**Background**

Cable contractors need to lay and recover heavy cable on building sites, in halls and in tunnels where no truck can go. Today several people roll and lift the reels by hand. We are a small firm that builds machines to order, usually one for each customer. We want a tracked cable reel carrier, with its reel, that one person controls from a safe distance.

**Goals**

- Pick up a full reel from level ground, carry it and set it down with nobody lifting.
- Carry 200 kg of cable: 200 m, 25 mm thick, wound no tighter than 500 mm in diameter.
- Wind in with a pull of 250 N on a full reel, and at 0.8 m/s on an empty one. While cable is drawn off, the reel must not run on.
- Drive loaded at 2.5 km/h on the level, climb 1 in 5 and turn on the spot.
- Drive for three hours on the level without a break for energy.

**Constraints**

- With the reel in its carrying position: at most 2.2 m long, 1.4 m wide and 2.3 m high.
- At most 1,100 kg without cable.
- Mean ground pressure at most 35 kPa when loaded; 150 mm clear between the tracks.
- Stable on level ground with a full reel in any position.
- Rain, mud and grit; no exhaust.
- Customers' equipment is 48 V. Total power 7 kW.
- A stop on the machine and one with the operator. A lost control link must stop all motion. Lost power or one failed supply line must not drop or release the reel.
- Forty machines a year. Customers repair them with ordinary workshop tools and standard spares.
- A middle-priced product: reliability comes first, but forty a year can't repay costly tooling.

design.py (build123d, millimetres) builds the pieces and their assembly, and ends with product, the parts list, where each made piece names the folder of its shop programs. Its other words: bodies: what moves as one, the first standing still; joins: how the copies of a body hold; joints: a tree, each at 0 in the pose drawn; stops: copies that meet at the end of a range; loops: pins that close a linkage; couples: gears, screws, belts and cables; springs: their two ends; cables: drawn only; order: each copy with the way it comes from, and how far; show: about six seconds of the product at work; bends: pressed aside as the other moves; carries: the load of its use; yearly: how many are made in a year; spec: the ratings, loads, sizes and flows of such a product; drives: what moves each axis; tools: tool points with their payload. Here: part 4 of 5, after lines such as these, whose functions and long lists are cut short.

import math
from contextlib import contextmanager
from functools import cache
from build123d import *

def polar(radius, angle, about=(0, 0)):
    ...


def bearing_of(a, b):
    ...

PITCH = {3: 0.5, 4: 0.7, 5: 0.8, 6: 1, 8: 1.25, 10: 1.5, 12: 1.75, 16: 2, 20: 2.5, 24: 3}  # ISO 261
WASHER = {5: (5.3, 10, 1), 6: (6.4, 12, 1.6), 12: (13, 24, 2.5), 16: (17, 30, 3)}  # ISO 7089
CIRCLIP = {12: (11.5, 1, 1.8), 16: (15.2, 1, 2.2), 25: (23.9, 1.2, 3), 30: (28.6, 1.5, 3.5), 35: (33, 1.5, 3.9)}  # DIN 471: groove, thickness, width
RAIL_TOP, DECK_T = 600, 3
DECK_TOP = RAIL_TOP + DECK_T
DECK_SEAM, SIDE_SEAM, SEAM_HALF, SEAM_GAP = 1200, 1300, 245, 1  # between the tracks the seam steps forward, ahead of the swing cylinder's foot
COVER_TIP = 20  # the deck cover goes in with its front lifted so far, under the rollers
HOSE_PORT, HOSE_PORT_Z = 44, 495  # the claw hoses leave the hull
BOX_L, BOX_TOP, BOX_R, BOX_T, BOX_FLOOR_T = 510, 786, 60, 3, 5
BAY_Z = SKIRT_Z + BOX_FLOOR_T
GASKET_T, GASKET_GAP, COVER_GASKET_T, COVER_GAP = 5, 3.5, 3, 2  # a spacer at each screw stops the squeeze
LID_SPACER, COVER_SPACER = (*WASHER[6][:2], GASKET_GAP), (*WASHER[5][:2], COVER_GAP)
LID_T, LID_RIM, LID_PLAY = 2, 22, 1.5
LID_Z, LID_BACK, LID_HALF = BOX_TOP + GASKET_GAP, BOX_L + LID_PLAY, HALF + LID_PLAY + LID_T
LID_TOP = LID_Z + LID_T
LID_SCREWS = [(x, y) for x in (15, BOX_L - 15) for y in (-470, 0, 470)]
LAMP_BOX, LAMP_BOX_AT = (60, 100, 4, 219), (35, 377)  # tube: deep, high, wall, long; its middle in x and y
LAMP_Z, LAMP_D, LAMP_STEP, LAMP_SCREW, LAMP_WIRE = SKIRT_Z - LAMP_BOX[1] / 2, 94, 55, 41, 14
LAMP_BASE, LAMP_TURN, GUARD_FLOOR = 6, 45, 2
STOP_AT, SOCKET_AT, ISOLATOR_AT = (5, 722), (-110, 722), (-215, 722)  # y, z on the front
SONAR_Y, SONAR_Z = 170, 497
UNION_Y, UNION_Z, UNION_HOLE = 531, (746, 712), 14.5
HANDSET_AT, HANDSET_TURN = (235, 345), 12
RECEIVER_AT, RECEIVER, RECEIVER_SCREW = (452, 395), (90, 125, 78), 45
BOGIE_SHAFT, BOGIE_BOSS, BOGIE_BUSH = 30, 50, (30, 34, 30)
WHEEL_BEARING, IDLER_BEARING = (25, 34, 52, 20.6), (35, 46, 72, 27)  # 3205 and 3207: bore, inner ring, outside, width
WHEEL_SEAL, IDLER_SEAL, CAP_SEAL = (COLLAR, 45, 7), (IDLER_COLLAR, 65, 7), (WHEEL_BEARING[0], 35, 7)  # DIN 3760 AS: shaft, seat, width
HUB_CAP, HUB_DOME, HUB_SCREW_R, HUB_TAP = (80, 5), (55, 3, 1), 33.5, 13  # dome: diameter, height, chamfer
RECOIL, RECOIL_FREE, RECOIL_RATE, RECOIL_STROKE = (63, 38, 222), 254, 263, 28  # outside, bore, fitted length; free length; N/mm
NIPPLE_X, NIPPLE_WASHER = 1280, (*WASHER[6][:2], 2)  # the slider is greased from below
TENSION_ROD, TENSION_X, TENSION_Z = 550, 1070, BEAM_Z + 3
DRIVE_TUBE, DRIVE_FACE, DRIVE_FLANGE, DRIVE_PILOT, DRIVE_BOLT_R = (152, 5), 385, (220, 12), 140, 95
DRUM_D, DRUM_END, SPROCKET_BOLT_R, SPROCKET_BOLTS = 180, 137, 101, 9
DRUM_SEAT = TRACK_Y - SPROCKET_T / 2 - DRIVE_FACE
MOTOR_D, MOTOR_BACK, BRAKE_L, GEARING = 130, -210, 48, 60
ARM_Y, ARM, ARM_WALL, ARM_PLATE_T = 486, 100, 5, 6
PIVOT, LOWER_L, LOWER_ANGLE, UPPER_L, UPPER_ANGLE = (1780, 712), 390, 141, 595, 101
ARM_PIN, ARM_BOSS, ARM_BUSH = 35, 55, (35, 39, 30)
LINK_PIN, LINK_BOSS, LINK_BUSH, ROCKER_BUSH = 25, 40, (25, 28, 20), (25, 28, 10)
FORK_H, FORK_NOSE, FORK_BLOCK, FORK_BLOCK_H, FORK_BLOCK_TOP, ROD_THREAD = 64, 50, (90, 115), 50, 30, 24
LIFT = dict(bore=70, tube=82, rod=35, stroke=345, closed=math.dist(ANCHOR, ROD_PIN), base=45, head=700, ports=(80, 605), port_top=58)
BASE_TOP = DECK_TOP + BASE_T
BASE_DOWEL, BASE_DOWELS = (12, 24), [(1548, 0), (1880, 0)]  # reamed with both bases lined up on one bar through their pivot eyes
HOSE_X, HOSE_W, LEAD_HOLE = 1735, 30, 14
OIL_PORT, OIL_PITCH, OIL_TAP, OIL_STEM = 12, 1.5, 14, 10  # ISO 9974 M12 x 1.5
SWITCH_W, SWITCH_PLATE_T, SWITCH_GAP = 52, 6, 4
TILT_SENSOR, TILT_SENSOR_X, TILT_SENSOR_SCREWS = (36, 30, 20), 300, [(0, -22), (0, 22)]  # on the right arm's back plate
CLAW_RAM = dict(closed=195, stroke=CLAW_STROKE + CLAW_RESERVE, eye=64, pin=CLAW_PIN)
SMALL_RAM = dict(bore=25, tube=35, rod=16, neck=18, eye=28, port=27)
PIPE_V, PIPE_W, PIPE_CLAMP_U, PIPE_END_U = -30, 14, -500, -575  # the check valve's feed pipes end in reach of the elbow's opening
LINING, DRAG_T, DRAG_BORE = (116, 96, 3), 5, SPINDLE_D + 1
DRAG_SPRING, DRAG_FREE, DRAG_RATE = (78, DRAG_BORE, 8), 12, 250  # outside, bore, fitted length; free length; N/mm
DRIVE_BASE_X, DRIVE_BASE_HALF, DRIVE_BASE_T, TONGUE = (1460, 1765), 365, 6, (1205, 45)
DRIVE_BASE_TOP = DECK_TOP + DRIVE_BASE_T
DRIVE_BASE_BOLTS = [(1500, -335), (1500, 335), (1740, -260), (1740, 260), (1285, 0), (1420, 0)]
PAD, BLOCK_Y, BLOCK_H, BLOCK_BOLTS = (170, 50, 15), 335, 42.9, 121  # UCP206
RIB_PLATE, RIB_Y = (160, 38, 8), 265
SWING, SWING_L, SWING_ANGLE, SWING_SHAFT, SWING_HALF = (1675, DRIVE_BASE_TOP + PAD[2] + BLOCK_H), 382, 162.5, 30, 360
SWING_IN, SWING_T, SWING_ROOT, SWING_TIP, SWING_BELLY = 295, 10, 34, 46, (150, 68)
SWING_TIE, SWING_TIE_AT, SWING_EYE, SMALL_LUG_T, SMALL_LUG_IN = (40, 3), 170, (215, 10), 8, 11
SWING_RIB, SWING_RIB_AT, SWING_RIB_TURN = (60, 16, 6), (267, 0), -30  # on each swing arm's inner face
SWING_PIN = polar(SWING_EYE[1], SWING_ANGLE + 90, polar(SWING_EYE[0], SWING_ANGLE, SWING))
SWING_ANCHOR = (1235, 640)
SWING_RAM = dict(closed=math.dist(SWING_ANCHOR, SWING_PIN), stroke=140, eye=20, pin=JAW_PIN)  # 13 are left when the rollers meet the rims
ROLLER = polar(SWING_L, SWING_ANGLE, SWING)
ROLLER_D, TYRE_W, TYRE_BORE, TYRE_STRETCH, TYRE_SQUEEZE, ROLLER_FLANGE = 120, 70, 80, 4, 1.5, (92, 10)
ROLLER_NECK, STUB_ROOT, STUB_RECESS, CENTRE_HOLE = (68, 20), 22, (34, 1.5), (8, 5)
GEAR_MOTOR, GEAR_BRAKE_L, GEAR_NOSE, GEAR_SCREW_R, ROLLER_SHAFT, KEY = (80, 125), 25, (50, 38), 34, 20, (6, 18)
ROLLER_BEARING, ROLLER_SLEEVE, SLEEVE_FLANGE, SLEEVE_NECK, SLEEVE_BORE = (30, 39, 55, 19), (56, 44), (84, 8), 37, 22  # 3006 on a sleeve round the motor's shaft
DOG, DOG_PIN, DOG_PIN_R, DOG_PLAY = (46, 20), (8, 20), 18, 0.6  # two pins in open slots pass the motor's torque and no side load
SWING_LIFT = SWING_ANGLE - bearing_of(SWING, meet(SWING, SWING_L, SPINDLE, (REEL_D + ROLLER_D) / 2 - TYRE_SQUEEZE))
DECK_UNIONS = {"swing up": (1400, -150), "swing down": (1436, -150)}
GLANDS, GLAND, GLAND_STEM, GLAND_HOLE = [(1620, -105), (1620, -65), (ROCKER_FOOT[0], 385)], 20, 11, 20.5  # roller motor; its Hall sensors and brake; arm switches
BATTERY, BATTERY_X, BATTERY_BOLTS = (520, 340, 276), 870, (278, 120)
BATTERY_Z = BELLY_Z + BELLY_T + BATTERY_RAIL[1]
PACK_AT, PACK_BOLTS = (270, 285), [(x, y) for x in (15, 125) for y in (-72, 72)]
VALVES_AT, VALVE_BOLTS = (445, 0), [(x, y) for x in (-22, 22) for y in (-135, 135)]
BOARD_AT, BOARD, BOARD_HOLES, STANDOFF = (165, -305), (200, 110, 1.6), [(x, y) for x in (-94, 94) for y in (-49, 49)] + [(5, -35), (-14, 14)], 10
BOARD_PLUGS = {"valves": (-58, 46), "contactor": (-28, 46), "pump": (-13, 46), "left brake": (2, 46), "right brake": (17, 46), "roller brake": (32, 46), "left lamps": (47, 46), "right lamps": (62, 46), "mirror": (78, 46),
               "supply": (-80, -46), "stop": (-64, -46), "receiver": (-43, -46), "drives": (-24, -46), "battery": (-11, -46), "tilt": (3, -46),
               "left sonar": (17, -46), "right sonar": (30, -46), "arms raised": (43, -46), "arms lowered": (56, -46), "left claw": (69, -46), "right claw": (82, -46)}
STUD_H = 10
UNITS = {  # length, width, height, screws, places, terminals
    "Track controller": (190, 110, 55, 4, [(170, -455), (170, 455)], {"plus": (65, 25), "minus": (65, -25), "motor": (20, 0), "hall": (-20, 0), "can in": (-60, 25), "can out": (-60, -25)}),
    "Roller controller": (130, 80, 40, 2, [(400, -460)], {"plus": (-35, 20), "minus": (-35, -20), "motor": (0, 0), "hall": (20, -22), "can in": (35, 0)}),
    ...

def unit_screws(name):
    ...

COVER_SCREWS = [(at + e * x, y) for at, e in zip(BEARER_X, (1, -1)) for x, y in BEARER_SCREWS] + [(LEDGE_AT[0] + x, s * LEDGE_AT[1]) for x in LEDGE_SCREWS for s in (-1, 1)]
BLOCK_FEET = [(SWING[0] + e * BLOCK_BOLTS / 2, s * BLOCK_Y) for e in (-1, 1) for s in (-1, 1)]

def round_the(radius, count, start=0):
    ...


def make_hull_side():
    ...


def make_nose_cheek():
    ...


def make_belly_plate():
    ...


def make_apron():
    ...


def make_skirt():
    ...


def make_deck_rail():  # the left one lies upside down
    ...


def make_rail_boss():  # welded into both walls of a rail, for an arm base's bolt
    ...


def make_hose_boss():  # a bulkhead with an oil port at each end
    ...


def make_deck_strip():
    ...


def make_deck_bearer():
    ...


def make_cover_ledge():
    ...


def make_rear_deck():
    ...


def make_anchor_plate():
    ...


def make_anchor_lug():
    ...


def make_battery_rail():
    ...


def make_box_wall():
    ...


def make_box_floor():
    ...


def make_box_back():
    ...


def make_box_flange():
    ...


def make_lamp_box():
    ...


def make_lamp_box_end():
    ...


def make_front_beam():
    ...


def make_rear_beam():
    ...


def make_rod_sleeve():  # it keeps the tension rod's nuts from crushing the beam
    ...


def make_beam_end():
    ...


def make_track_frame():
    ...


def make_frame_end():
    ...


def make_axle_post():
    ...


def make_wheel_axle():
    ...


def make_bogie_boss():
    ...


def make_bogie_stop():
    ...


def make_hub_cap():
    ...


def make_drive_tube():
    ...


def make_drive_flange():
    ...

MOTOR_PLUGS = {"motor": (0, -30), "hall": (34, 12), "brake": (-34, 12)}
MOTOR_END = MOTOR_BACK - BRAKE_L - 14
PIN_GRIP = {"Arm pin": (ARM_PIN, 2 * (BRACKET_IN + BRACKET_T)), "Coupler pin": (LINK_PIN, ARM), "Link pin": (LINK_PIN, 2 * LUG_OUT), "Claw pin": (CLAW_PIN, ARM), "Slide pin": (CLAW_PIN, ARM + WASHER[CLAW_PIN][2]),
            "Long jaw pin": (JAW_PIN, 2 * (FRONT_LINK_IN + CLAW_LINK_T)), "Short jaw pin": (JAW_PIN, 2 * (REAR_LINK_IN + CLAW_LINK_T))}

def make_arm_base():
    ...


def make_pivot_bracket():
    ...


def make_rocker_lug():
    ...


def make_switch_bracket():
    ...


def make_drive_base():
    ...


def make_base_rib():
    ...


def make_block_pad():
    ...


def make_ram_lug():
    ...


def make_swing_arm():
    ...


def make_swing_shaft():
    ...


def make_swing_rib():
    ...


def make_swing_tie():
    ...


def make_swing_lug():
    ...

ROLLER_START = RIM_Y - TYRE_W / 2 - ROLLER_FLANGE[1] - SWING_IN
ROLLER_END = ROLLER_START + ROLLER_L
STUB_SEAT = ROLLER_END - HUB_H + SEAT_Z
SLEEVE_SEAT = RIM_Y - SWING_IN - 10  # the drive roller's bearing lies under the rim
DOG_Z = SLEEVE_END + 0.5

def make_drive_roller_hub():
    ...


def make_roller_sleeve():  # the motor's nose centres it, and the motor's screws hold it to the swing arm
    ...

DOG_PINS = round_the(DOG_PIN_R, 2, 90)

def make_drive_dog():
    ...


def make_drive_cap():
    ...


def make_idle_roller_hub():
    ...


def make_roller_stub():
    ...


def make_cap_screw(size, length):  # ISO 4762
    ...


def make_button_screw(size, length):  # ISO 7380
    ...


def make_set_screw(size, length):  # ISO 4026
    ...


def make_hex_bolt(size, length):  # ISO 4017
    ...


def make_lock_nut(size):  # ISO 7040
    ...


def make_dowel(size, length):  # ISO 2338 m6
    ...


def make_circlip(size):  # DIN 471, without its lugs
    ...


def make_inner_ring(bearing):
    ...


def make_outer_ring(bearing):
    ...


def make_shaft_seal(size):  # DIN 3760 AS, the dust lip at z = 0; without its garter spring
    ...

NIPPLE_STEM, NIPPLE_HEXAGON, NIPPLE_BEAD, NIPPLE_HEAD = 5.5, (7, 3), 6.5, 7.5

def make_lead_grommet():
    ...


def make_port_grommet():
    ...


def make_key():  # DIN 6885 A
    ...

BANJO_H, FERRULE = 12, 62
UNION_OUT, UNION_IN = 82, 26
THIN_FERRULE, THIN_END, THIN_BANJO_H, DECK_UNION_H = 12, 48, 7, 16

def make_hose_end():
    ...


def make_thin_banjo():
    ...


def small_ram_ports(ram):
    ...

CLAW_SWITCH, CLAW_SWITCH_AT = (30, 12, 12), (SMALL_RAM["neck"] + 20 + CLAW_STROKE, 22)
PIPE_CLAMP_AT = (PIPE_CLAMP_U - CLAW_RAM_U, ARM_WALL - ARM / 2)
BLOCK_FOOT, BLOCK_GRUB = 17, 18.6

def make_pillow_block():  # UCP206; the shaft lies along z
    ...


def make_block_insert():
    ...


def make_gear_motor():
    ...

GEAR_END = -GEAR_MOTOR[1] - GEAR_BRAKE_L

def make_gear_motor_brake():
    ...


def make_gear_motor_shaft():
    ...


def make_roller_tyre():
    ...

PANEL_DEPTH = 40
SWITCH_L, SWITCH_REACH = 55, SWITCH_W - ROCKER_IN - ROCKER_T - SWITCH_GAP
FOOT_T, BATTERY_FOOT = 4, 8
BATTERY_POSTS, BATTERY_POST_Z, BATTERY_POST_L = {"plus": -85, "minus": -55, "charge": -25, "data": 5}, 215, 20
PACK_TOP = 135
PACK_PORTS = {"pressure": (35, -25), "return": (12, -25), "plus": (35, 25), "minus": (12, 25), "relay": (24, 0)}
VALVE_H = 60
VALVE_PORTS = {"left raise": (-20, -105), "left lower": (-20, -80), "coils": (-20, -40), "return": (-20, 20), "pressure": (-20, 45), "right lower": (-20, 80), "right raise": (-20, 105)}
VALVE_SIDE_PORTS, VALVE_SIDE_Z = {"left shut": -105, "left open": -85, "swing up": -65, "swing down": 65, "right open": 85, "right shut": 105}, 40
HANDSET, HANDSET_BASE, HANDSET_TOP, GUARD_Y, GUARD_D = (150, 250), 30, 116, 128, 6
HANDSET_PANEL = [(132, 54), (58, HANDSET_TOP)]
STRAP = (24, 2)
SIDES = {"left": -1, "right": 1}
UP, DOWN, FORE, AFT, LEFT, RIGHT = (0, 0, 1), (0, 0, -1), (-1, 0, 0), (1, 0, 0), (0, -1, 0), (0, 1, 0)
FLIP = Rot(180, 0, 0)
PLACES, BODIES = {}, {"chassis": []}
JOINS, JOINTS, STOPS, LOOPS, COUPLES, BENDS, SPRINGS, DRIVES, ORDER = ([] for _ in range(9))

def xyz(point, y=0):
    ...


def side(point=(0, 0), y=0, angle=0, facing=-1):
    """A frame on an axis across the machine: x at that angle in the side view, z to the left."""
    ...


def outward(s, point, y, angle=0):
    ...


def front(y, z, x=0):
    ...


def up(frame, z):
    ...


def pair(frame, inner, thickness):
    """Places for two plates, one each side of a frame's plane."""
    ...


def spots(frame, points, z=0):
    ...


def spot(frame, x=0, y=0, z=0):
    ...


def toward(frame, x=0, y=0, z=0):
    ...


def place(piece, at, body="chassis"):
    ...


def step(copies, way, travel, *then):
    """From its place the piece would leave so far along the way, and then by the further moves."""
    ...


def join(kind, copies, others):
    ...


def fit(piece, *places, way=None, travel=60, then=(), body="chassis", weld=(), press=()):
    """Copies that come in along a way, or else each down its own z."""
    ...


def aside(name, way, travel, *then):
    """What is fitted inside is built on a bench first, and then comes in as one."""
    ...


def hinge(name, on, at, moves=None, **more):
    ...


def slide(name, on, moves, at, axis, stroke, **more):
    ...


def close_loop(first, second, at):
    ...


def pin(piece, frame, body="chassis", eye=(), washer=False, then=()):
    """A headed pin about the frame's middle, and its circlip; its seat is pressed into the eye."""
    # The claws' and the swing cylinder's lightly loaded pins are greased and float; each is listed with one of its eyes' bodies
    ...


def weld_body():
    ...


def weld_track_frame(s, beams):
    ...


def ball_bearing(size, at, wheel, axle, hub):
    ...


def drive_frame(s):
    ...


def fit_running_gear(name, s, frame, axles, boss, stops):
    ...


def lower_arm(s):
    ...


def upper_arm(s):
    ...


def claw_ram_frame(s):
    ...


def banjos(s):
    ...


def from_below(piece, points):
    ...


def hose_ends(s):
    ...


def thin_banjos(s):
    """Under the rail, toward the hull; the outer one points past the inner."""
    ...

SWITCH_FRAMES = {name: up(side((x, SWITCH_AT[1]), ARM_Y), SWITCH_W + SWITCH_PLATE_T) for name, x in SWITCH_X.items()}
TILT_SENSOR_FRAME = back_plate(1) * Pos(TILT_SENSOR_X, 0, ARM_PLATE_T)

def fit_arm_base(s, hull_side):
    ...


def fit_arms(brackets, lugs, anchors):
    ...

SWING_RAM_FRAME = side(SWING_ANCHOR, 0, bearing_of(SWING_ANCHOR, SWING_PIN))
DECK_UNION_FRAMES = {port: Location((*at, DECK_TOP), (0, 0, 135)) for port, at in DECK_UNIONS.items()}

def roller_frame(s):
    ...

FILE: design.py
def fit_drive_roller():
    at = roller_frame(-1)
    motor = [place("Gear motor", at, "swing"), place("Gear motor shaft", at, "roller")]
    step(motor + [place("Gear motor brake", at, "swing")], RIGHT, 140)
    sleeve = fit("Roller sleeve", at, travel=130, body="swing")
    fit("Cap screw M6x30", *spots(at, round_the(GEAR_SCREW_R, 4, 45), SWING_T + SLEEVE_FLANGE[1]), travel=35, body="swing")
    with aside("roller", LEFT, 90):
        hub = fit("Drive roller hub", up(at, ROLLER_START), body="roller")
        fit("Roller tyre", up(at, ROLLER_START + ROLLER_FLANGE[1]), travel=80, body="roller", press=hub)
        ball_bearing(ROLLER_BEARING, up(at, SLEEVE_SEAT), "roller", "swing", hub)
    join("clamp", fit("Circlip 30", up(at, SLEEVE_SEAT + ROLLER_BEARING[3]), travel=30, body="swing"), sleeve)
    fit("Key", at, way=toward(at, x=1), travel=6, then=[toward(at, z=30)], body="roller")
    fit("Drive dog", up(at, DOG_Z), travel=30, body="roller")
    with aside("drive cap", LEFT, 40):
        cap = fit("Drive cap", up(at, ROLLER_END), body="roller")
        fit("Dowel 8x20", *spots(at, DOG_PINS, ROLLER_END + HUB_CAP[1] + HUB_DOME[1] - DOG_PIN[1]), travel=25, body="roller", press=cap)
    fit("Button screw M6x16", *spots(at, round_the(HUB_SCREW_R, 3), ROLLER_END + HUB_CAP[1]), travel=20, body="roller")
    hinge("roller", "swing", spot(at))
    DRIVES.append({"joint": "roller", "by": motor, "rated": 18, "peak": 36, "speed": 1500, "brake": True})

def fit_idle_roller(stub):
    at = roller_frame(1)
    with aside("roller", RIGHT, 110):
        hub = fit("Idle roller hub", up(at, ROLLER_START), body="idle roller")
        fit("Roller tyre", up(at, ROLLER_START + ROLLER_FLANGE[1]), travel=80, body="idle roller", press=hub)
        fit("Wheel seal", up(at, ROLLER_START - ROLLER_NECK[1]), way=LEFT, travel=15, body="idle roller", press=hub)
        ball_bearing(WHEEL_BEARING, up(at, STUB_SEAT), "idle roller", "swing", hub)
    join("clamp", fit("Circlip 25", up(at, STUB_SEAT + WHEEL_BEARING[3]), travel=20, body="swing"), stub)
    fit("Hub cap", up(at, ROLLER_END), travel=20, body="idle roller")
    fit("Button screw M6x16", *spots(at, round_the(HUB_SCREW_R, 3), ROLLER_END + HUB_CAP[1]), travel=20, body="idle roller")
    hinge("idle roller", "swing", spot(at))


def fit_friction_drive():
    with aside("drive base", UP, 60):
        base = fit("Drive base", Pos(0, 0, DECK_TOP))
        fit("Base rib", *[Plane((DRIVE_BASE_X[0] + RIB_PLATE[2], s * RIB_Y, DRIVE_BASE_TOP), x_dir=RIGHT, z_dir=AFT).location for s in SIDES.values()], way=UP, weld=base)
        fit("Block pad", *[Pos(SWING[0], s * BLOCK_Y, DRIVE_BASE_TOP) for s in SIDES.values()], weld=base)
        fit("Ram lug", *pair(side(), SMALL_LUG_IN, SMALL_LUG_T), way=UP, weld=base)
    fit("Hex bolt M10x25", *spots(Pos(), DRIVE_BASE_BOLTS, DRIVE_BASE_TOP), travel=30)
    from_below("Lock nut M10", DRIVE_BASE_BOLTS)
    at = side(SWING, 0, SWING_ANGLE)
    with aside("swing", UP, 100):
        tie = fit("Swing tie", at * Pos(SWING_TIE_AT, 0, -SWING_IN), body="swing")
        for e, lug in zip((-1, 1), pair(at, SMALL_LUG_IN, SMALL_LUG_T)):
            fit("Swing lug", lug, way=(0, e, 0), travel=SWING_IN, body="swing", weld=tie)
        plates = [fit("Swing arm", plate, way=(0, e, 0), body="swing", weld=tie)[0] for e, plate in zip((-1, 1), pair(at, SWING_IN, SWING_T))]
        fit("Swing shaft", at, travel=2 * SWING_HALF, body="swing", weld=plates)
        stub = fit("Roller stub", roller_frame(1), body="swing", weld=plates[1:])
        for s, plate in zip(SIDES.values(), plates):
            rib = at * Pos(*SWING_RIB_AT, -s * SWING_IN) * Rot(0, 0, SWING_RIB_TURN) * Rot(90 * s, 0, 0)
            fit("Swing rib", up(rib, -SWING_RIB[2] / 2), way=(0, -s, 0), body="swing", weld=[plate])
        fit_drive_roller()
        fit_idle_roller(stub)
        for s in SIDES.values():
            block = outward(s, SWING, BLOCK_Y, 90 + 90 * s)
            step([place("Pillow block", block), place("Block insert", block, "swing")], (0, s, 0), 60)
            fit("Set screw M6x5", block * Pos(0, SWING_SHAFT / 2 + 5, BLOCK_GRUB) * Rot(-90, 0, 0), travel=30, body="swing")
    fit("Washer M12", *spots(Pos(), BLOCK_FEET, SWING[1] - BLOCK_H + BLOCK_FOOT), travel=20)
    fit("Hex bolt M12x35", *spots(Pos(), BLOCK_FEET, SWING[1] - BLOCK_H + BLOCK_FOOT + WASHER[12][2]), travel=40)
    ram = [place("Swing barrel", SWING_RAM_FRAME, "swing barrel"), place("Swing rod", SWING_RAM_FRAME, "swing rod")]
    step(ram, UP, 100)
    pin("Short jaw pin", side(SWING_ANCHOR))
    pin("Short jaw pin", side(SWING_PIN), "swing")
    hinge("swing", "chassis", xyz(SWING), range=[0, SWING_LIFT])  # until the rollers bear on the rims; without a reel it goes 3 degrees further
    hinge("swing barrel", "chassis", xyz(SWING_ANCHOR))
    slide("swing ram", "swing barrel", "swing rod", xyz(SWING_PIN), toward(SWING_RAM_FRAME, x=1), [0, SWING_RAM["stroke"]])
    close_loop("swing rod", "swing", xyz(SWING_PIN))
    DRIVES.append({"joint": "swing", "by": ram, "rated": 115, "peak": 210, "speed": 15, "brake": True})  # 2 MPa: at rest, and at the rims, where each roller presses with 0.6 kN
    fit("Cable gland", *spots(Pos(), GLANDS, DECK_TOP), travel=15)
    from_below(f"Panel nut M{GLAND}", GLANDS)
    fit("Deck union", *DECK_UNION_FRAMES.values(), travel=30)
    from_below("Union nut", DECK_UNIONS.values())


# ---------------------------------------------------------------- electrics, hydraulics and covers
def in_bay(at):
    return Pos(*at, BAY_Z)


BOARD_FRAME = up(in_bay(BOARD_AT), STANDOFF)
BATTERY_FRAME = Pos(BATTERY_X, 0, BATTERY_Z)


def lamp_frame(s, e):
    return front(s * LAMP_BOX_AT[1] + e * LAMP_STEP, LAMP_Z, LAMP_BOX_AT[0] - LAMP_BOX[0] / 2) * Rot(0, 0, LAMP_TURN)


def union_frame(s, z):
    return Plane((BOX_L, s * UNION_Y, z), x_dir=UP, z_dir=AFT).location


def fit_front():
    for s in SIDES.values():
        for e in (-1, 1):
            fit("Lamp", lamp_frame(s, e), travel=20)
            fit("Painted screw M4x10", *spots(lamp_frame(s, e), [(0, -LAMP_SCREW), (0, LAMP_SCREW)], LAMP_BASE), travel=40)
        fit("Hose union", *[union_frame(s, z) for z in UNION_Z], travel=30)
        fit("Union nut", *[up(union_frame(s, z), -BOX_T) * FLIP for z in UNION_Z], travel=40, then=[(0, -s * 80, 0), (0, 0, 150)])
    fit("Stop guard", front(*STOP_AT), travel=20)
    for piece, at, thread, seat in (("Stop button", STOP_AT, 22, GUARD_FLOOR), ("Charge socket", SOCKET_AT, 50, 0), ("Isolator", ISOLATOR_AT, 32, 0), ("Sonar", (-SONAR_Y, SONAR_Z), 30, 0), ("Sonar", (SONAR_Y, SONAR_Z), 30, 0)):
        fit(piece, up(front(*at), seat), travel=80)
        fit(f"Panel nut M{thread}", up(front(*at), -BOX_T) * FLIP, travel=PANEL_DEPTH)


def fit_inside():
    fit("Battery", BATTERY_FRAME, travel=420)
    fit("Cap screw M10x20", *spots(BATTERY_FRAME, [(e * BATTERY_BOLTS[0], s * BATTERY_BOLTS[1]) for e in (-1, 1) for s in (-1, 1)], BATTERY_FOOT), travel=30)
    for name in UNITS:
        for at in UNITS[name][4]:
            fit(name, in_bay(at), travel=270)
            fit("Button screw M5x10", *spots(in_bay(at), unit_screws(name), FOOT_T), travel=20)
    for name, at, bolts in (("Power pack", PACK_AT, PACK_BOLTS), ("Valve bank", VALVES_AT, VALVE_BOLTS)):
        fit(name, in_bay(at), travel=270)
        fit("Button screw M6x12", *spots(in_bay(at), bolts, FOOT_T + 2), travel=20)
    fit("Standoff", *spots(in_bay(BOARD_AT), BOARD_HOLES), travel=20)
    fit("Control board", BOARD_FRAME, travel=270)
    fit("Cap screw M3x6", *spots(BOARD_FRAME, BOARD_HOLES, BOARD[2]), travel=20)


def fit_covers():
    fit("Cover gasket", Pos(0, 0, RAIL_TOP), travel=220, then=[(-DECK_SEAM, 0, 0)])
    fit("Cover spacer", *spots(Pos(), COVER_SCREWS, RAIL_TOP), travel=20)
    fit("Deck cover", Pos(0, 0, RAIL_TOP + COVER_GAP), way=xyz(polar(1, 180 - COVER_TIP)), travel=200, then=[(-SIDE_SEAM, 0, 600)])
    ORDER[-1]["turn"] = {"at": (SIDE_SEAM, 0, RAIL_TOP + COVER_GAP), "axis": RIGHT, "angle": COVER_TIP}
    fit("Painted screw M5x12", *spots(Pos(), COVER_SCREWS, DECK_TOP + COVER_GAP), travel=20)
    fit("Lid gasket", Pos(0, 0, BOX_TOP), travel=20)
    fit("Lid spacer", *spots(Pos(), LID_SCREWS, BOX_TOP), travel=20)
    with aside("lid", UP, 60):
        top = fit("Lid top", Pos(0, 0, LID_Z))
        rim = fit("Lid rim", Pos(0, 0, LID_TOP - LID_RIM), way=FORE, travel=BOX_L + 10, weld=top)
        fit("Lid back rim", Pos(LID_BACK, 0, LID_TOP - LID_RIM / 2) * Plane.YZ.location, weld=top + rim)
        fit("Receiver", Pos(*RECEIVER_AT, LID_TOP), travel=20)
        fit("Button screw M5x12", *[Pos(RECEIVER_AT[0], RECEIVER_AT[1] + e * RECEIVER_SCREW, LID_Z) * FLIP for e in (-1, 1)], travel=20)
    fit("Sealing washer M6", *spots(Pos(), LID_SCREWS, LID_TOP), travel=20)
    fit("Painted screw M6x16", *spots(Pos(), LID_SCREWS, LID_TOP + WASHER[6][2]), travel=20)
    at, (low, high) = Location((*HANDSET_AT, LID_TOP), (0, 0, HANDSET_TURN)), HANDSET_PANEL
    panel = at * Pos((low[0] + high[0]) / 2, 0, (low[1] + high[1]) / 2) * Rot(0, -bearing_of(high, low), 0)
    handset = [place(piece, frame) for piece, frame in (
        ("Handset base", at), ("Handset case", at), ("Handset controls", panel), ("Handset stop", at * Pos(35, 0, HANDSET_TOP)),
        ("Handset guard", at * Pos(0, -GUARD_Y, 0)), ("Handset guard", at * Pos(0, GUARD_Y, 0)), ("Handset strap", at), ("Handset sling", at * Pos(0, -GUARD_Y - GUARD_D / 2 - STRAP[0] / 2, 0)))]
    step(handset, UP, 30)
    join("rests", handset[:1], top)


# Screws in tapped holes are set with medium threadlocker, but for those of the lid and the deck cover.
HULL_SIDES, BEAMS, ANCHOR_LUGS = weld_body()
FRAMES = {name: weld_track_frame(s, BEAMS) for name, s in SIDES.items()}
BRACKETS, ROCKER_LUGS = zip(*[fit_arm_base(s, plate) for s, plate in zip(SIDES.values(), HULL_SIDES)])
fit_friction_drive()
for NAME, SIDE in SIDES.items():
    fit_running_gear(NAME, SIDE, *FRAMES[NAME])
fit_front()
fit_inside()
fit_arms(BRACKETS, ROCKER_LUGS, ANCHOR_LUGS)
fit_covers()


# ================================================================ cables and hoses
# Each run ends in a plug, lug or hose end and is tied to its neighbours every 200; these and the ties are not drawn
CABLES, BEND = [], 3.6  # a bend's radius in diameters
MAIN, FEED, MOTOR, CORD_D, WIRE, LIFT_HOSE, BAY_HOSE, THIN_HOSE = 10, 8, 14, 6, 4, 16, 12, 8
RED, DARK = "red plastic", "black rubber"
RUN_Y, RUN_Z, RUN_STEP = 188, 522, 12  # the runs lie beside the battery, one above the other, so that it lifts out
RUN_X = BATTERY_X - 330, BATTERY_X + 320
# Hoses and leads are fixed at the arm's base and above its elbow; between them a free bow in spiral guard holds the 100 that the tilt takes up
BOW_W, BOW = 37, [(90, -39), (140, -39), (248, 80)]  # across the arm; corners along it


def on(body, *points):
    return [(body, point) for point in points]


def cable(d, finish, *corners):
    """Straight runs with a round bend at each corner; a corner is a point on the chassis, or (body, point)."""
    bodies, points = zip(*[c if isinstance(c[0], str) else ("chassis", c) for c in corners])
    points = [Vector(p) for p in points]
    ways = [(b - a).normalized() for a, b in zip(points, points[1:])]
    stations = [(bodies[0], points[0], ways[0])]
    for body, point, before, after in zip(bodies[1:], points[1:], ways, ways[1:]):
        run = BEND * d * math.tan(math.radians(before.get_angle(after)) / 2)
        stations += [(body, point - before * run, before), (body, point + after * run, after)]
    stations.append((bodies[-1], points[-1], ways[-1]))
    CABLES.append({"d": d, "finish": finish, "through": [[body, [round(v, 1) for v in p], [round(v, 3) for v in way]] for body, p, way in stations]})


def over(d, finish, level, start, end, *via):
    """From one end up to a level in the bay, across, and down to the other end."""
    across = [(*p[:2], level) for p in (start[-1], *via, end[-1])]
    corners = start + across + end[::-1]
    cable(d, finish, *[c for c, before in zip(corners, [None] + corners) if c != before])


def stud(unit, terminal, copy=0):
    _, _, height, _, places, terminals = UNITS[unit]
    return [spot(in_bay(places[copy]), *terminals[terminal], height + STUD_H)]


def plug(name):
    return [spot(BOARD_FRAME, *BOARD_PLUGS[name], BOARD[2])]


def pack(port):
    return [spot(in_bay(PACK_AT), *PACK_PORTS[port], PACK_TOP + STUD_H)]


def valve(port):
    return [spot(in_bay(VALVES_AT), *VALVE_PORTS[port], VALVE_H + STUD_H)]


def battery(post, riser):
    x, y, z = spot(BATTERY_FRAME, -BATTERY[0] / 2 - BATTERY_POST_L, BATTERY_POSTS[post], BATTERY_POST_Z)
    return [(x, y, z), (riser, y, z)]


def motor(s, socket, riser):
    x, y, z = spot(drive_frame(s), *MOTOR_PLUGS[socket], MOTOR_END)
    return [(x, y, z), (x, s * riser, z)]


def fitting(at, bend, drop=0):
    return [(PANEL_DEPTH, at[0], at[1] - drop), (bend, at[0], at[1] - drop)]


def lamp(s, e):
    x, y, z = spot(lamp_frame(s, e), z=-8)
    return [(x, y, z), (LAMP_BOX_AT[0], y, z), (LAMP_BOX_AT[0], s * LAMP_BOX_AT[1] + e * WIRE, z)]


def past_battery(s, tier):
    return [(x, s * RUN_Y, RUN_Z - tier * RUN_STEP) for x in RUN_X]


def into_hull(port, s, tier):
    x, y, z = spot(in_bay(VALVES_AT), -35 - STUD_H, VALVE_SIDE_PORTS[port], VALVE_SIDE_Z)
    return [(x, y, z), (x - 32, y, z), (x - 32, y, RUN_Z - tier * RUN_STEP), *past_battery(s, tier)]


def to_hatch(s, tier):
    """A lead's way from behind the battery to under the box's hatch."""
    z, y = RUN_Z - tier * RUN_STEP, s * (30 + 4 * tier)
    return [*past_battery(s, tier)[::-1], (410, y, z), (350 - 14 * tier, y, z)]


def through_port(s, tier, start):
    """From under the deck's edge into the hull, and on to the hatch."""
    x, z = polar(12, 70 * tier, (HOSE_X, HOSE_PORT_Z))
    return [start, (x, s * 300, z), (x, s * 120, z), (1560, s * 125, RUN_Z - tier * RUN_STEP), *to_hatch(s, tier)]


def down_the_arm(s, tier, e):
    x, y = HOSE_X + e * WIRE / 2, s * ARM_Y
    bow = [spot(lower_arm(s), *corner, e * (BOW_W - THIN_HOSE)) for corner in BOW[::-1]]
    return on("arms", *bow) + [(x + 10, y - e * 26, BASE_TOP + 80), (x, y, BASE_TOP + 30), *through_port(s, tier, (x, y, HOSE_PORT_Z + 15))]


def from_claw(s):
    x, v = CLAW_SWITCH_AT
    return on("arms", spot(claw_ram_frame(s), x - CLAW_SWITCH[0] / 2, v), spot(upper_arm(s), PIPE_CLAMP_U, v), spot(upper_arm(s), -UPPER_L, PIPE_V, BOW_W - THIN_HOSE)) + down_the_arm(s, 4, 1)


def from_switch(name, tier):
    (x, y), end = GLANDS[2], spot(SWITCH_FRAMES[name], z=SWITCH_L - SWITCH_REACH - SWITCH_PLATE_T)
    x += math.copysign(WIRE / 2, end[0] - x)
    return [end, (end[0], y, end[2]), (x, y, end[2]), *through_port(1, tier, (x, y, RUN_Z + 20))]


def from_roller(gland, tier, e):
    (x, y), lift = GLANDS[gland], e * WIRE / 2
    start = polar(20 * e, 0, ROLLER)
    return on("swing", xyz(start, -SWING_IN - GEAR_END), xyz(start, y + lift), xyz(polar(65, 90, polar(SWING_TIE_AT, SWING_ANGLE, SWING)), y + lift)) + [(x, y + lift, 725), (x, y + lift, RUN_Z - tier * RUN_STEP), *to_hatch(-1, tier)]


def lay_cables():
    fuse, relay, bus, track, roller = "Main fuse", "Contactor", "Bus block", "Track controller", "Roller controller"
    from_tilt = on("arms", *[spot(TILT_SENSOR_FRAME, z=TILT_SENSOR[2] + rise) for rise in (0, 20)]) + down_the_arm(1, 6, -1)
    for d, finish, level, start, end, *via in (
        (MAIN, RED, 615, battery("plus", 335), stud(fuse, "in")),
        (MAIN, RED, ISOLATOR_AT[1] + 7, fitting(ISOLATOR_AT, 150, -7), stud(fuse, "out")),
        (MAIN, RED, ISOLATOR_AT[1] - 7, fitting(ISOLATOR_AT, 65, 7), stud(relay, "in")),
        (MAIN, RED, 675, stud(relay, "out"), stud(bus, "plus 0")),
        (MAIN, DARK, 610, battery("minus", 315), stud(bus, "minus 0"), (255, -230)),
        (WIRE, RED, 635, stud(relay, "tap"), stud("Control fuse", "in")),
        (WIRE, RED, 670, stud("Control fuse", "out"), stud("Converter", "plus")),
        (WIRE, DARK, 600, stud(bus, "minus 5"), stud("Converter", "minus"), (475, -340)),
        (FEED, RED, 635, stud(bus, "plus 1"), stud(track, "plus")),
        (FEED, DARK, 635, stud(bus, "minus 1"), stud(track, "minus")),
        (FEED, RED, 670, stud(bus, "plus 2"), stud(track, "plus", 1), (350, 420)),
        (FEED, DARK, 690, stud(bus, "minus 2"), stud(track, "minus", 1), (385, -200), (335, 400)),
        (FEED, RED, 715, stud(bus, "plus 3"), pack("plus"), (385, 290)),
        (FEED, DARK, 725, stud(bus, "minus 3"), pack("minus"), (408, -220), (375, 335)),
        (CORD_D, RED, 610, stud(bus, "plus 4"), stud(roller, "plus")),
        (CORD_D, DARK, 610, stud(bus, "minus 4"), stud(roller, "minus"), (400, -420)),
        (MOTOR, DARK, 660, motor(-1, "motor", 55), stud(track, "motor")),
        (MOTOR, DARK, 725, motor(1, "motor", 55), stud(track, "motor", 1)),
        (CORD_D, DARK, 630, motor(-1, "hall", 85), stud(track, "hall")),
        (CORD_D, DARK, 720, motor(1, "hall", 85), stud(track, "hall", 1)),
        (WIRE, DARK, 655, motor(-1, "brake", 85), plug("left brake")),
        (WIRE, DARK, 700, motor(1, "brake", 85), plug("right brake")),
        (MAIN, DARK, 680, from_roller(0, 0, 0), stud(roller, "motor")),
        (WIRE, DARK, 650, from_roller(1, 5, 1), stud(roller, "hall")),
        (WIRE, DARK, 645, from_roller(1, 6, -1), plug("roller brake")),
        (MAIN, DARK, SOCKET_AT[1], fitting(SOCKET_AT, 110), battery("charge", 290)),
        (WIRE, DARK, 720, battery("data", 300), plug("battery")),
        (CORD_D, DARK, 675, stud("Converter", "out"), plug("supply")),
        (CORD_D, DARK, 600, fitting(STOP_AT, 65), plug("stop"), (60, -290)),
        (CORD_D, DARK, 680, [(*RECEIVER_AT, LID_TOP - 12)], plug("receiver")),
        (WIRE, DARK, 620, plug("drives"), stud(track, "can in")),
        (WIRE, DARK, 620, stud(track, "can out"), stud(track, "can in", 1), (50, -420), (50, 440)),
        (WIRE, DARK, 735, stud(track, "can out", 1), stud(roller, "can in"), (475, -330)),
        (WIRE, DARK, 635, plug("contactor"), stud(relay, "coil")),
        (WIRE, DARK, 640, plug("mirror"), stud(relay, "mirror")),
        (WIRE, DARK, 705, plug("pump"), pack("relay"), (345, 230)),
        (FEED, DARK, 640, plug("valves"), valve("coils")),
        (WIRE, DARK, 595, lamp(-1, -1), plug("left lamps")),
        (WIRE, DARK, 590, lamp(-1, 1), plug("left lamps")),
        (WIRE, DARK, 625, lamp(1, -1), plug("right lamps"), (40, 150)),
        (WIRE, DARK, 690, lamp(1, 1), plug("right lamps"), (20, 300), (25, 130)),
        (WIRE, DARK, 700, fitting((-SONAR_Y, SONAR_Z), 100) + [(170, -100, SONAR_Z)], plug("left sonar")),
        (WIRE, DARK, 620, fitting((SONAR_Y, SONAR_Z), 100) + [(170, 100, SONAR_Z)], plug("right sonar")),
        (WIRE, DARK, 655, from_switch("arms raised", 0), plug("arms raised")),
        (WIRE, DARK, 660, from_switch("arms lowered", 7), plug("arms lowered")),
        (WIRE, DARK, 665, from_tilt, plug("tilt")),
        (WIRE, DARK, 630, from_claw(-1), plug("left claw")),
        (WIRE, DARK, 625, from_claw(1), plug("right claw")),
        (BAY_HOSE, DARK, 740, pack("pressure"), valve("pressure")),
        (BAY_HOSE, DARK, 740, pack("return"), valve("return")),
    ):
        over(d, finish, level, start, end, *via)


def lay_lift_hoses(name, s):
    barrel, (base, head) = f"{name} lift barrel", banjos(s)
    for z, port in zip(UNION_Z, ("lower", "raise")):
        end = spot(union_frame(s, z), z=-UNION_IN)
        over(BAY_HOSE, DARK, z, [end, (VALVES_AT[0] + VALVE_PORTS[f"{name} {port}"][0], *end[1:])], valve(f"{name} {port}"))
    upper, lower = (spot(union_frame(s, z), z=UNION_OUT) for z in UNION_Z)
    cable(LIFT_HOSE, DARK, upper, (630, *upper[1:]), (720, s * 558, 705), *on(barrel, (900, s * 560, 652), (935, s * 553, 790), spot(base, FERRULE + 50, 0, BANJO_H), spot(base, FERRULE, 0, BANJO_H)))
    cable(LIFT_HOSE, DARK, lower, (630, *lower[1:]), *on(barrel, (720, s * 537, 706), (890, s * 539, 708), (1015, s * 526, 832), spot(head, FERRULE + 45, 0, BANJO_H), spot(head, FERRULE, 0, BANJO_H)))


def lay_thin_hoses(name, s):
    for port, e, banjo, end in zip(("shut", "open"), (1, -1), thin_banjos(s), hose_ends(s)):
        start, z = into_hull(f"{name} {port}", s, 1 if s == e else 2), HOSE_PORT_Z + s * e * THIN_HOSE / 2
        x = HOSE_X - THIN_HOSE
        cable(THIN_HOSE, DARK, *start[:-1], (1300, s * RUN_Y, start[-1][2]), (x, s * 150, z), (x, s * 280, z), *[spot(banjo, THIN_END + run, 0, THIN_BANJO_H) for run in (30, 0)])
        bow = [spot(lower_arm(s), *corner, e * BOW_W) for corner in BOW] + [spot(upper_arm(s), PIPE_END_U - run, PIPE_V, e * PIPE_W) for run in (30, 0)]
        cable(THIN_HOSE, DARK, *[spot(end, z=THIN_END + run) for run in (0, 20)], *on("arms", *bow))
    port = "swing up" if s < 0 else "swing down"
    start, union = into_hull(port, s, 3), DECK_UNION_FRAMES[port]
    cable(THIN_HOSE, DARK, *start, (*DECK_UNIONS[port], start[-1][2]), spot(union, z=-UNION_IN))
    end = spot(SWING_RAM_FRAME, small_ram_ports(SWING_RAM)[s > 0], SMALL_RAM["port"], 7)
    slack = [(end[0] - 70, -70, end[2])] * (s > 0)
    cable(THIN_HOSE, DARK, *[spot(union, THIN_END + run, 0, DECK_UNION_H) for run in (0, 40)], *on("swing barrel", *slack, (end[0], -60, end[2]), end))


lay_cables()
for NAME, SIDE in SIDES.items():
    lay_lift_hoses(NAME, SIDE)
    lay_thin_hoses(NAME, SIDE)

ORANGE, BLACK = "#f29420 paint", "#1c1c1e paint"
S235, S355, C45 = "mild steel S235", "structural steel S355", "steel C45"
MADE = [
    (S235, ORANGE, ["Belly plate", "Nose cheek", "Apron", "Skirt", "Deck bearer", "Cover ledge", "Rail boss", "Hose boss", "Deck strip", "Rear deck", "Deck cover", "Battery rail", "Box wall", "Box floor", "Box back", "Box flange", "Lid top", "Lid rim", "Lid back rim", "Lamp box", "Lamp box end",
                    "Switch bracket", "Reel rim", "Spoke", "Reel hub", "Rim lattice", "Hub lattice", "Core sheet", "Bar plug", "Drive base", "Base rib", "Block pad", "Ram lug", "Swing shaft", "Swing lug",
                    "Swing rib", "Roller stub", "Drive roller hub", "Idle roller hub"]),
    (S355, ORANGE, ["Deck rail", "Core bar", "Swing arm", "Swing tie", "Anchor plate", "Anchor lug", "Arm base", "Pivot bracket", "Rocker lug", "Arm side plate", "Arm back plate", "Arm boss", "Coupler boss", "Cross tube", "Arm tube", "Rocker link", "Rocker spacer", "Coupler",
                    "Fork cheek", "Fork block", "Front jaw", "Rear jaw", "Jaw spacer", "Claw link", "Claw cheek"]),
    (S235, BLACK, ["Hull side", "Beam end", "Frame end", "Bogie stop", "Drive tube", "Rod sleeve", "Spring seat", "Spring guide", "Hub cap", "Bogie hub cap", "Drive cap", "Idler cap", "Idler hub", "Idler rim", "Idler disc", "Idler doubler"]),
    (S355, BLACK, ["Front beam", "Rear beam", "Drive flange", "Track frame", "Axle post", "Wheel axle", "Idler axle", "Bogie boss", "Bogie plate", "Idler slider", "Slider lug"]),
    ("wear steel 450 HB", BLACK, ["Sprocket"]),
    ("ductile iron", BLACK, ["Road wheel", "Carrier roller"]),
    (C45, "blackened steel", ["Bogie axle", "Bogie shaft", "Ram pin"]),
    (C45, ORANGE, list(PIN_GRIP)),
    (S355, "blackened steel", ["Spindle", "Set collar", "Brake collar", "Roller sleeve", "Drive dog"]),
    (S235, "zinc steel", ["Pivot sleeve", "Drag washer", "Pressure ring"]),
    ("phosphor bronze", "bronze", ["Reel bush", "Guide shoe"]),
    ("foam", "black rubber", ["Lid gasket", "Cover gasket"]),
    ("FR4", "green plastic", ["Control board"]),
]
STANDARD = {"Cap screw": ("ISO4762", "blackened steel"), "Sunk screw": ("ISO10642", "blackened steel"), "Set screw": ("ISO4026", "blackened steel"), "Button screw": ("ISO7380", "zinc steel"),
            "Painted screw": ("ISO7380", ORANGE), "Hex bolt": ("ISO4017", "zinc steel"), "Nut": ("ISO4032", "zinc steel"), "Thin nut": ("ISO4035", "zinc steel"), "Washer": ("ISO7089", "zinc steel"),
            "Lock nut": ("ISO7040", "zinc steel"), "Sealing washer": ("NYLON", "clear"), "Dowel": ("ISO2338", "steel")}


def thread(size, start, end, male=False, pitch=None):
    return {"male": male, "d": size, "pitch": pitch or PITCH[size], "from": start, "to": end}


def taps(size, points, start, end):
    return [thread(size, (*p, start), (*p, end)) for p in points]


def bought(name, finish, grams, material="steel", **more):
    return {"bought": name, "finish": finish, "material": material, "grams": grams, **more}


def stem(size, length, pitch=1.5):
    return [thread(size, (0, 0, 0), (0, 0, -length), True, pitch)]


WHEEL_DRIVE = f"wheel drive: brushless motor 48 V 2 kW 3000 rpm with Hall sensors, 24 V spring brake and {GEARING}:1 planetary reducer, IP65"
LIFT_CYLINDER = f"hydraulic cylinder 70/35 x {LIFT['stroke']}, 16 MPa, with a counterbalance valve in each port"
CLAW_CYLINDER = f"hydraulic cylinder 25/16 x {CLAW_RAM['stroke']}, 16 MPa, with a flanged double pilot check valve, feed pipes and a position switch"
SWING_CYLINDER = f"hydraulic cylinder 25/16 x {SWING_RAM['stroke']}, 16 MPa"
ROLLER_MOTOR, BLOCK = "brushless gear motor 48 V 500 W with Hall sensors, 24 V spring brake 2 N m and 12:1 planetary gearbox, IP65", "pillow block UCP206"
RADIO = "radio handset 2.4 GHz with two joysticks, stop button, guard and strap"
PAYLOAD = 200  # kg of cable on the reel
G14 = 1.337  # the pitch of a G1/4 port
BOUGHT = {
    "Tension rod": {"bought": f"ROD M20x{TENSION_ROD}", "finish": "zinc steel"},
    "Cap screw M16x40": {"bought": "ISO4762 M16x40", "finish": "zinc steel"},
    **{name: bought("spacer washer {} x {} x {}".format(*size), "zinc steel", grams) for name, size, grams in (("Lid spacer", LID_SPACER, 2.2), ("Cover spacer", COVER_SPACER, 0.9), ("Nipple washer", NIPPLE_WASHER, 1.3))},
    "Arm shim": bought("pack of shim washers DIN 988 35 x 45, about 2.5 thick", "steel", 12),
    "Grease nipple": bought("grease nipple M6, DIN 71412 A, straight", "zinc steel", 3.1, "zinc steel", threads=stem(6, NIPPLE_STEM, PITCH[6])),
    **{f"Circlip {size}": bought(f"retaining clip DIN 471 {size} x {CIRCLIP[size][1]}", "blackened steel", grams, "spring steel", flexible=True) for size, grams in ((12, 0.5), (16, 0.7), (25, 1.9), (30, 3.3), (35, 4))},
    "Wheel bearing inner": bought("double row ball bearing 3205-2RS 25 x 52 x 20.6", "steel", 60),
    "Wheel bearing outer": bought("double row ball bearing 3205-2RS 25 x 52 x 20.6", "steel", 120),
    "Idler bearing inner": bought("double row ball bearing 3207-2RS 35 x 72 x 27", "steel", 140),
    "Idler bearing outer": bought("double row ball bearing 3207-2RS 35 x 72 x 27", "steel", 300),
    "Roller bearing inner": bought("double row ball bearing 3006-2RS 30 x 55 x 19", "steel", 60),
    "Roller bearing outer": bought("double row ball bearing 3006-2RS 30 x 55 x 19", "steel", 100),
    **{name: bought("rotary shaft seal {} x {} x {}, type AS, NBR".format(*size), "black rubber", grams, "rubber") for name, size, grams in (("Wheel seal", WHEEL_SEAL, 9), ("Idler seal", IDLER_SEAL, 18), ("Cap seal", CAP_SEAL, 6))},
    **{name: bought("PTFE-lined wrapped bronze bush ISO 3547 {} x {} x {}".format(*size), "bronze", grams, "bronze") for name, size, grams in (("Bogie bush", BOGIE_BUSH, 48), ("Arm bush", ARM_BUSH, 55), ("Link bush", LINK_BUSH, 20), ("Rocker bush", ROCKER_BUSH, 10))},
    "Recoil spring": bought(f"die spring ISO 10243 extra heavy {RECOIL[0]} x {RECOIL[1]} x {RECOIL_FREE}, {RECOIL_RATE} N/mm", BLACK, 2600, "spring steel"),
    "Drag spring": bought(f"wave spring {DRAG_SPRING[1]} x {DRAG_SPRING[0]}, free length {DRAG_FREE}, {DRAG_RATE} N/mm", "blackened steel", 45, "spring steel"),
    "Brake lining": bought("moulded friction ring {} x {} x {}".format(*LINING), "#4a4038 plastic", 20, "bakelite"),
    "Track": bought("rubber track 200 x 55 x 68 with steel cords and forged cores", "black rubber", 42000, "rubber"),
    "Motor stator": bought(WHEEL_DRIVE, BLACK, 8500),
    "Motor rotor": bought(WHEEL_DRIVE, "steel", 4500),
    "Motor brake": bought(WHEEL_DRIVE, BLACK, 2800),
    "Reducer housing": bought(WHEEL_DRIVE, BLACK, 8500, threads=taps(10, round_the(DRIVE_BOLT_R, 6), 0, 22)),
    "Reducer drum": bought(WHEEL_DRIVE, BLACK, 10500, threads=taps(10, round_the(SPROCKET_BOLT_R, SPROCKET_BOLTS), DRUM_SEAT, DRUM_SEAT - 20)),
    "Lift barrel": bought(LIFT_CYLINDER, "#101014 paint", 11500, threads=[thread(13.2, (x, LIFT["port_top"], 0), (x, LIFT["port_top"] - 14, 0), pitch=G14) for x in LIFT["ports"]]),
    "Lift rod": bought(LIFT_CYLINDER, "chrome", 6500, threads=[thread(ROD_THREAD, (LIFT["closed"] - FORK_BLOCK[0] - 42, 0, 0), (LIFT["closed"] - FORK_BLOCK[0], 0, 0), True)]),
    "Banjo": bought("banjo hose end G1/4 with its bolt", "zinc steel", 110, threads=stem(13.2, 11, G14)),
    "Hose union": bought("bulkhead union M14 x 1.5 with hose end", "zinc steel", 150, threads=stem(14, UNION_IN)),
    "Union nut": bought("bulkhead nut M14 x 1.5", "zinc steel", 9, threads=[thread(14, (0, 0, 0), (0, 0, 7), pitch=1.5)]),
    "Deck union": bought("bulkhead elbow M14 x 1.5 with DN4 hose end", "zinc steel", 90, threads=stem(14, UNION_IN)),
    "Hose end": bought("stud union M12 x 1.5 with DN4 hose end", "zinc steel", 50, threads=stem(OIL_PORT, OIL_STEM, OIL_PITCH)),
    "Thin banjo": bought("banjo hose end M12 x 1.5 for DN4 with its bolt", "zinc steel", 60, threads=stem(OIL_PORT, OIL_STEM, OIL_PITCH)),
    "Claw barrel": bought(CLAW_CYLINDER, BLACK, 1100),
    "Claw rod": bought(CLAW_CYLINDER, "chrome", 350),
    "Claw valve": bought(CLAW_CYLINDER, BLACK, 650, threads=[thread(6, (*PIPE_CLAMP_AT, 0), (PIPE_CLAMP_AT[0], PIPE_CLAMP_AT[1] + 14, 0))]),
    "Swing barrel": bought(SWING_CYLINDER, BLACK, 1000),
    "Swing rod": bought(SWING_CYLINDER, "chrome", 420),
    "Pillow block": bought(BLOCK, ORANGE, 1150, "cast iron"),
    "Block insert": bought(BLOCK, "blackened steel", 150, threads=[thread(6, (0, SWING_SHAFT / 2, BLOCK_GRUB), (0, 20, BLOCK_GRUB))]),
    "Gear motor": bought(ROLLER_MOTOR, BLACK, 3200, threads=taps(6, round_the(GEAR_SCREW_R, 4, 45), 0, -14)),
    "Gear motor shaft": bought(ROLLER_MOTOR, "steel", 550),
    "Gear motor brake": bought(ROLLER_MOTOR, ORANGE, 600),
    "Key": bought("parallel key DIN 6885 A 6 x 6 x 18", "steel", 5),

    "Roller tyre": bought(f"press-on polyurethane rubber tyre {ROLLER_D} x {TYRE_W} for an {TYRE_BORE} hub, 90 Shore A", "black rubber", 540, "rubber"),
    "Lead grommet": bought("rubber sleeve grommet for a 14 hole, bore 9, 74 long", "black rubber", 9, "rubber"),
    "Port grommet": bought("rubber sleeve grommet for a 44 hole, bore 36", "black rubber", 8, "rubber"),
    "Cable gland": bought("brass gland M20 x 1.5 with an insert for one cable of 10 or two of 4, IP68", "nickel", 45, "brass", threads=stem(GLAND, GLAND_STEM)),
    "Lamp": bought("LED marker lamp 24 V 5 W, amber, IP67", "#f08a14 plastic", 180, "PC"),
    "Sonar": bought("ultrasonic sensor M30, 24 V, switching output", "#f08a14 plastic", 90, "PBT-GF30", threads=stem(30, PANEL_DEPTH)),
    "Charge socket": bought("charging socket 60 V 30 A with flap", "#f08a14 plastic", 220, "PA6", threads=stem(50, PANEL_DEPTH)),
    "Isolator": bought("battery isolator switch 60 V 250 A", "#f08a14 plastic", 260, "PA6", threads=stem(32, PANEL_DEPTH)),
    "Stop button": bought("emergency stop button 22 mm, two break contacts 24 V 3 A", "#d8481a plastic", 70, "PA6", threads=stem(22, PANEL_DEPTH + GUARD_FLOOR)),
    "Stop guard": bought("guard collar for a 22 mm stop button", "#f08a14 plastic", 25, "PA6"),
    **{f"Panel nut M{size}": bought(f"panel nut M{size} x 1.5", "black plastic", size / 5, "PA6", threads=[thread(size, (0, 0, 0), (0, 0, 6), pitch=1.5)]) for size in (20, 22, 30, 32, 50)},
    "Proximity switch": bought("inductive proximity switch M12 x 1, 24 V, 8 mm, with lock nut", "nickel", 35, "brass", threads=[thread(12, (0, 0, 0), (0, 0, -SWITCH_REACH - SWITCH_PLATE_T), True, 1)]),
    "Tilt sensor": bought("inclination sensor, one axis, 360 degrees, 24 V, CAN, IP67", "black plastic", 70, "PBT-GF30"),
    "Battery": bought("lithium iron phosphate battery 48 V 150 Ah with protection board and thermistors, IP65", "#8d8fa6 paint", 62000),
    "Track controller": bought("brushless motor controller 48 V 120 A, CAN", "aluminium", 1500, "aluminium"),
    "Roller controller": bought("brushless motor controller 48 V 30 A, CAN", "aluminium", 450, "aluminium"),
    "Converter": bought("DC converter 48 V to 24 V 15 A", "aluminium", 400, "aluminium"),
    "Bus block": bought("two-pole bus block 250 A with branch fuses and cover", "black plastic", 500, "PA6"),
    "Main fuse": bought("fuse holder with fuse 160 A 80 V", "black plastic", 200, "PA6"),
    "Control fuse": bought("fuse holder with fuse 10 A 80 V", "black plastic", 50, "PA6"),
    "Contactor": bought("contactor 80 V 250 A, coil 24 V 0.5 A, with mirror contact and pre-charge resistor", "black plastic", 550, "PA6"),
    "Power pack": bought("hydraulic power pack 48 V 2.5 kW, 9 l/min, 12 MPa, with start relay, filter and 6 l of oil", BLACK, 21000),
    "Valve bank": bought("bank of three 4/3 solenoid valves 24 V 0.8 A: the lift's is proportional, with a bypass compensator; the claws' has throttles and a 5 MPa reducing valve; "
                         "the swing's has throttles, a 2 MPa reducing valve, pilot check valves and an accumulator", "aluminium", 6500, "aluminium"),
    "Standoff": bought("brass board spacer M3, 10 high, with stud", "brass", 2, "brass", threads=stem(3, 6, PITCH[3]) + taps(3, [(0, 0)], STANDOFF, STANDOFF - 7)),
    "Receiver": bought("radio receiver 2.4 GHz 24 V with CAN and two stop relays, IP65, with its base gasket", "#c98a5a plastic", 600, "ABS", threads=taps(5, [(0, -RECEIVER_SCREW), (0, RECEIVER_SCREW)], 0, 12)),
    "Handset base": bought(RADIO, "black plastic", 700, "ABS"),
    "Handset case": bought(RADIO, "#f2b418 plastic", 600, "ABS"),
    "Handset controls": bought(RADIO, "black plastic", 300, "ABS"),
    "Handset stop": bought(RADIO, "red plastic", 30, "ABS"),
    "Handset guard": bought(RADIO, "chrome", 90),
    "Handset strap": bought(RADIO, "black rubber", 30, "fabric"),
    "Handset sling": bought(RADIO, "black rubber", 20, "fabric"),
}

if __name__ == "__main__":
    assembly = Compound(children=[
        PLACES["Belly plate"][0] * make_belly_plate(),  # Belly plate-1
        *[at * make_hull_side() for at in PLACES["Hull side"]],  # Hull side
        *[at * make_nose_cheek() for at in PLACES["Nose cheek"]],  # Nose cheek
        *[at * make_battery_rail() for at in PLACES["Battery rail"]],  # Battery rail
        PLACES["Front beam"][0] * make_front_beam(),  # Front beam-1
        PLACES["Rear beam"][0] * make_rear_beam(),  # Rear beam-1
        *[at * make_beam_end() for at in PLACES["Beam end"]],  # Beam end
        *[at * make_drive_tube() for at in PLACES["Drive tube"]],  # Drive tube
        *[at * make_drive_flange() for at in PLACES["Drive flange"]],  # Drive flange
        *[at * make_rod_sleeve() for at in PLACES["Rod sleeve"]],  # Rod sleeve
        PLACES["Apron"][0] * make_apron(),  # Apron-1
        *[at * make_deck_bearer() for at in PLACES["Deck bearer"]],  # Deck bearer
        PLACES["Box back"][0] * make_box_back(),  # Box back-1
        PLACES["Box floor"][0] * make_box_floor(),  # Box floor-1
        PLACES["Box wall"][0] * make_box_wall(),  # Box wall-1
        PLACES["Box flange"][0] * make_box_flange(),  # Box flange-1
        *[at * make_cover_ledge() for at in PLACES["Cover ledge"]],  # Cover ledge
        *[at * make_deck_rail() for at in PLACES["Deck rail"]],  # Deck rail
        *[at * make_rail_boss() for at in PLACES["Rail boss"]],  # Rail boss
        *[at * make_hose_boss() for at in PLACES["Hose boss"]],  # Hose boss
        PLACES["Rear deck"][0] * make_rear_deck(),  # Rear deck-1
        *[at * make_anchor_plate() for at in PLACES["Anchor plate"]],  # Anchor plate
        *[at * make_deck_strip() for at in PLACES["Deck strip"]],  # Deck strip
        *[at * make_anchor_lug() for at in PLACES["Anchor lug"]],  # Anchor lug
        *[at * make_skirt() for at in PLACES["Skirt"]],  # Skirt
        *[at * make_lamp_box() for at in PLACES["Lamp box"]],  # Lamp box
        *[at * make_lamp_box_end() for at in PLACES["Lamp box end"]],  # Lamp box end
        *[at * make_track_frame() for at in PLACES["Track frame"]],  # Track frame
        *[at * make_frame_end() for at in PLACES["Frame end"]],  # Frame end
        *[at * make_axle_post() for at in PLACES["Axle post"]],  # Axle post
        *[at * make_wheel_axle() for at in PLACES["Wheel axle"]],  # Wheel axle
        *[at * make_bogie_boss() for at in PLACES["Bogie boss"]],  # Bogie boss
        *[at * make_bogie_stop() for at in PLACES["Bogie stop"]],  # Bogie stop
        *[at * make_arm_base() for at in PLACES["Arm base"]],  # Arm base
        *[at * make_pivot_bracket() for at in PLACES["Pivot bracket"]],  # Pivot bracket
        *[at * make_rocker_lug() for at in PLACES["Rocker lug"]],  # Rocker lug
        *[at * make_hex_bolt(12, 30) for at in PLACES["Hex bolt M12x30"]],  # Hex bolt M12x30
        *[at * make_dowel(*BASE_DOWEL) for at in PLACES["Dowel 12x24"]],  # Dowel 12x24
        *[at * make_hose_end() for at in PLACES["Hose end"]],  # Hose end
        *[at * make_thin_banjo() for at in PLACES["Thin banjo"]],  # Thin banjo
        *[at * make_lead_grommet() for at in PLACES["Lead grommet"]],  # Lead grommet
        *[at * make_port_grommet() for at in PLACES["Port grommet"]],  # Port grommet
        *[at * make_switch_bracket() for at in PLACES["Switch bracket"]],  # Switch bracket
        PLACES["Drive base"][0] * make_drive_base(),  # Drive base-1
        *[at * make_base_rib() for at in PLACES["Base rib"]],  # Base rib
        *[at * make_block_pad() for at in PLACES["Block pad"]],  # Block pad
        *[at * make_ram_lug() for at in PLACES["Ram lug"]],  # Ram lug
        *[at * make_hex_bolt(10, 25) for at in PLACES["Hex bolt M10x25"]],  # Hex bolt M10x25
        *[at * make_lock_nut(10) for at in PLACES["Lock nut M10"]],  # Lock nut M10
        PLACES["Swing tie"][0] * make_swing_tie(),  # Swing tie-1
        *[at * make_swing_lug() for at in PLACES["Swing lug"]],  # Swing lug
        *[at * make_swing_arm() for at in PLACES["Swing arm"]],  # Swing arm
        PLACES["Swing shaft"][0] * make_swing_shaft(),  # Swing shaft-1
        PLACES["Roller stub"][0] * make_roller_stub(),  # Roller stub-1
        *[at * make_swing_rib() for at in PLACES["Swing rib"]],  # Swing rib
        PLACES["Gear motor"][0] * make_gear_motor(),  # Gear motor-1
        PLACES["Gear motor shaft"][0] * make_gear_motor_shaft(),  # Gear motor shaft-1
        PLACES["Gear motor brake"][0] * make_gear_motor_brake(),  # Gear motor brake-1
        PLACES["Roller sleeve"][0] * make_roller_sleeve(),  # Roller sleeve-1
        *[at * make_cap_screw(6, 30) for at in PLACES["Cap screw M6x30"]],  # Cap screw M6x30
        PLACES["Key"][0] * make_key(),  # Key-1
        PLACES["Drive roller hub"][0] * make_drive_roller_hub(),  # Drive roller hub-1
        *[at * make_roller_tyre() for at in PLACES["Roller tyre"]],  # Roller tyre
        PLACES["Roller bearing outer"][0] * make_outer_ring(ROLLER_BEARING),  # Roller bearing outer-1
        PLACES["Roller bearing inner"][0] * make_inner_ring(ROLLER_BEARING),  # Roller bearing inner-1
        PLACES["Circlip 30"][0] * make_circlip(30),  # Circlip 30-1
        PLACES["Drive dog"][0] * make_drive_dog(),  # Drive dog-1
        PLACES["Drive cap"][0] * make_drive_cap(),  # Drive cap-1
        *[at * make_dowel(*DOG_PIN) for at in PLACES["Dowel 8x20"]],  # Dowel 8x20
        *[at * make_button_screw(6, 16) for at in PLACES["Button screw M6x16"]],  # Button screw M6x16
        PLACES["Idle roller hub"][0] * make_idle_roller_hub(),  # Idle roller hub-1
        *[at * make_shaft_seal(WHEEL_SEAL) for at in PLACES["Wheel seal"]],  # Wheel seal
        *[at * make_outer_ring(WHEEL_BEARING) for at in PLACES["Wheel bearing outer"]],  # Wheel bearing outer
        *[at * make_inner_ring(WHEEL_BEARING) for at in PLACES["Wheel bearing inner"]],  # Wheel bearing inner
        *[at * make_circlip(25) for at in PLACES["Circlip 25"]],  # Circlip 25
        *[at * make_hub_cap() for at in PLACES["Hub cap"]],  # Hub cap
        *[at * make_pillow_block() for at in PLACES["Pillow block"]],  # Pillow block
        *[at * make_block_insert() for at in PLACES["Block insert"]],  # Block insert
        *[at * make_set_screw(6, 5) for at in PLACES["Set screw M6x5"]],  # Set screw M6x5
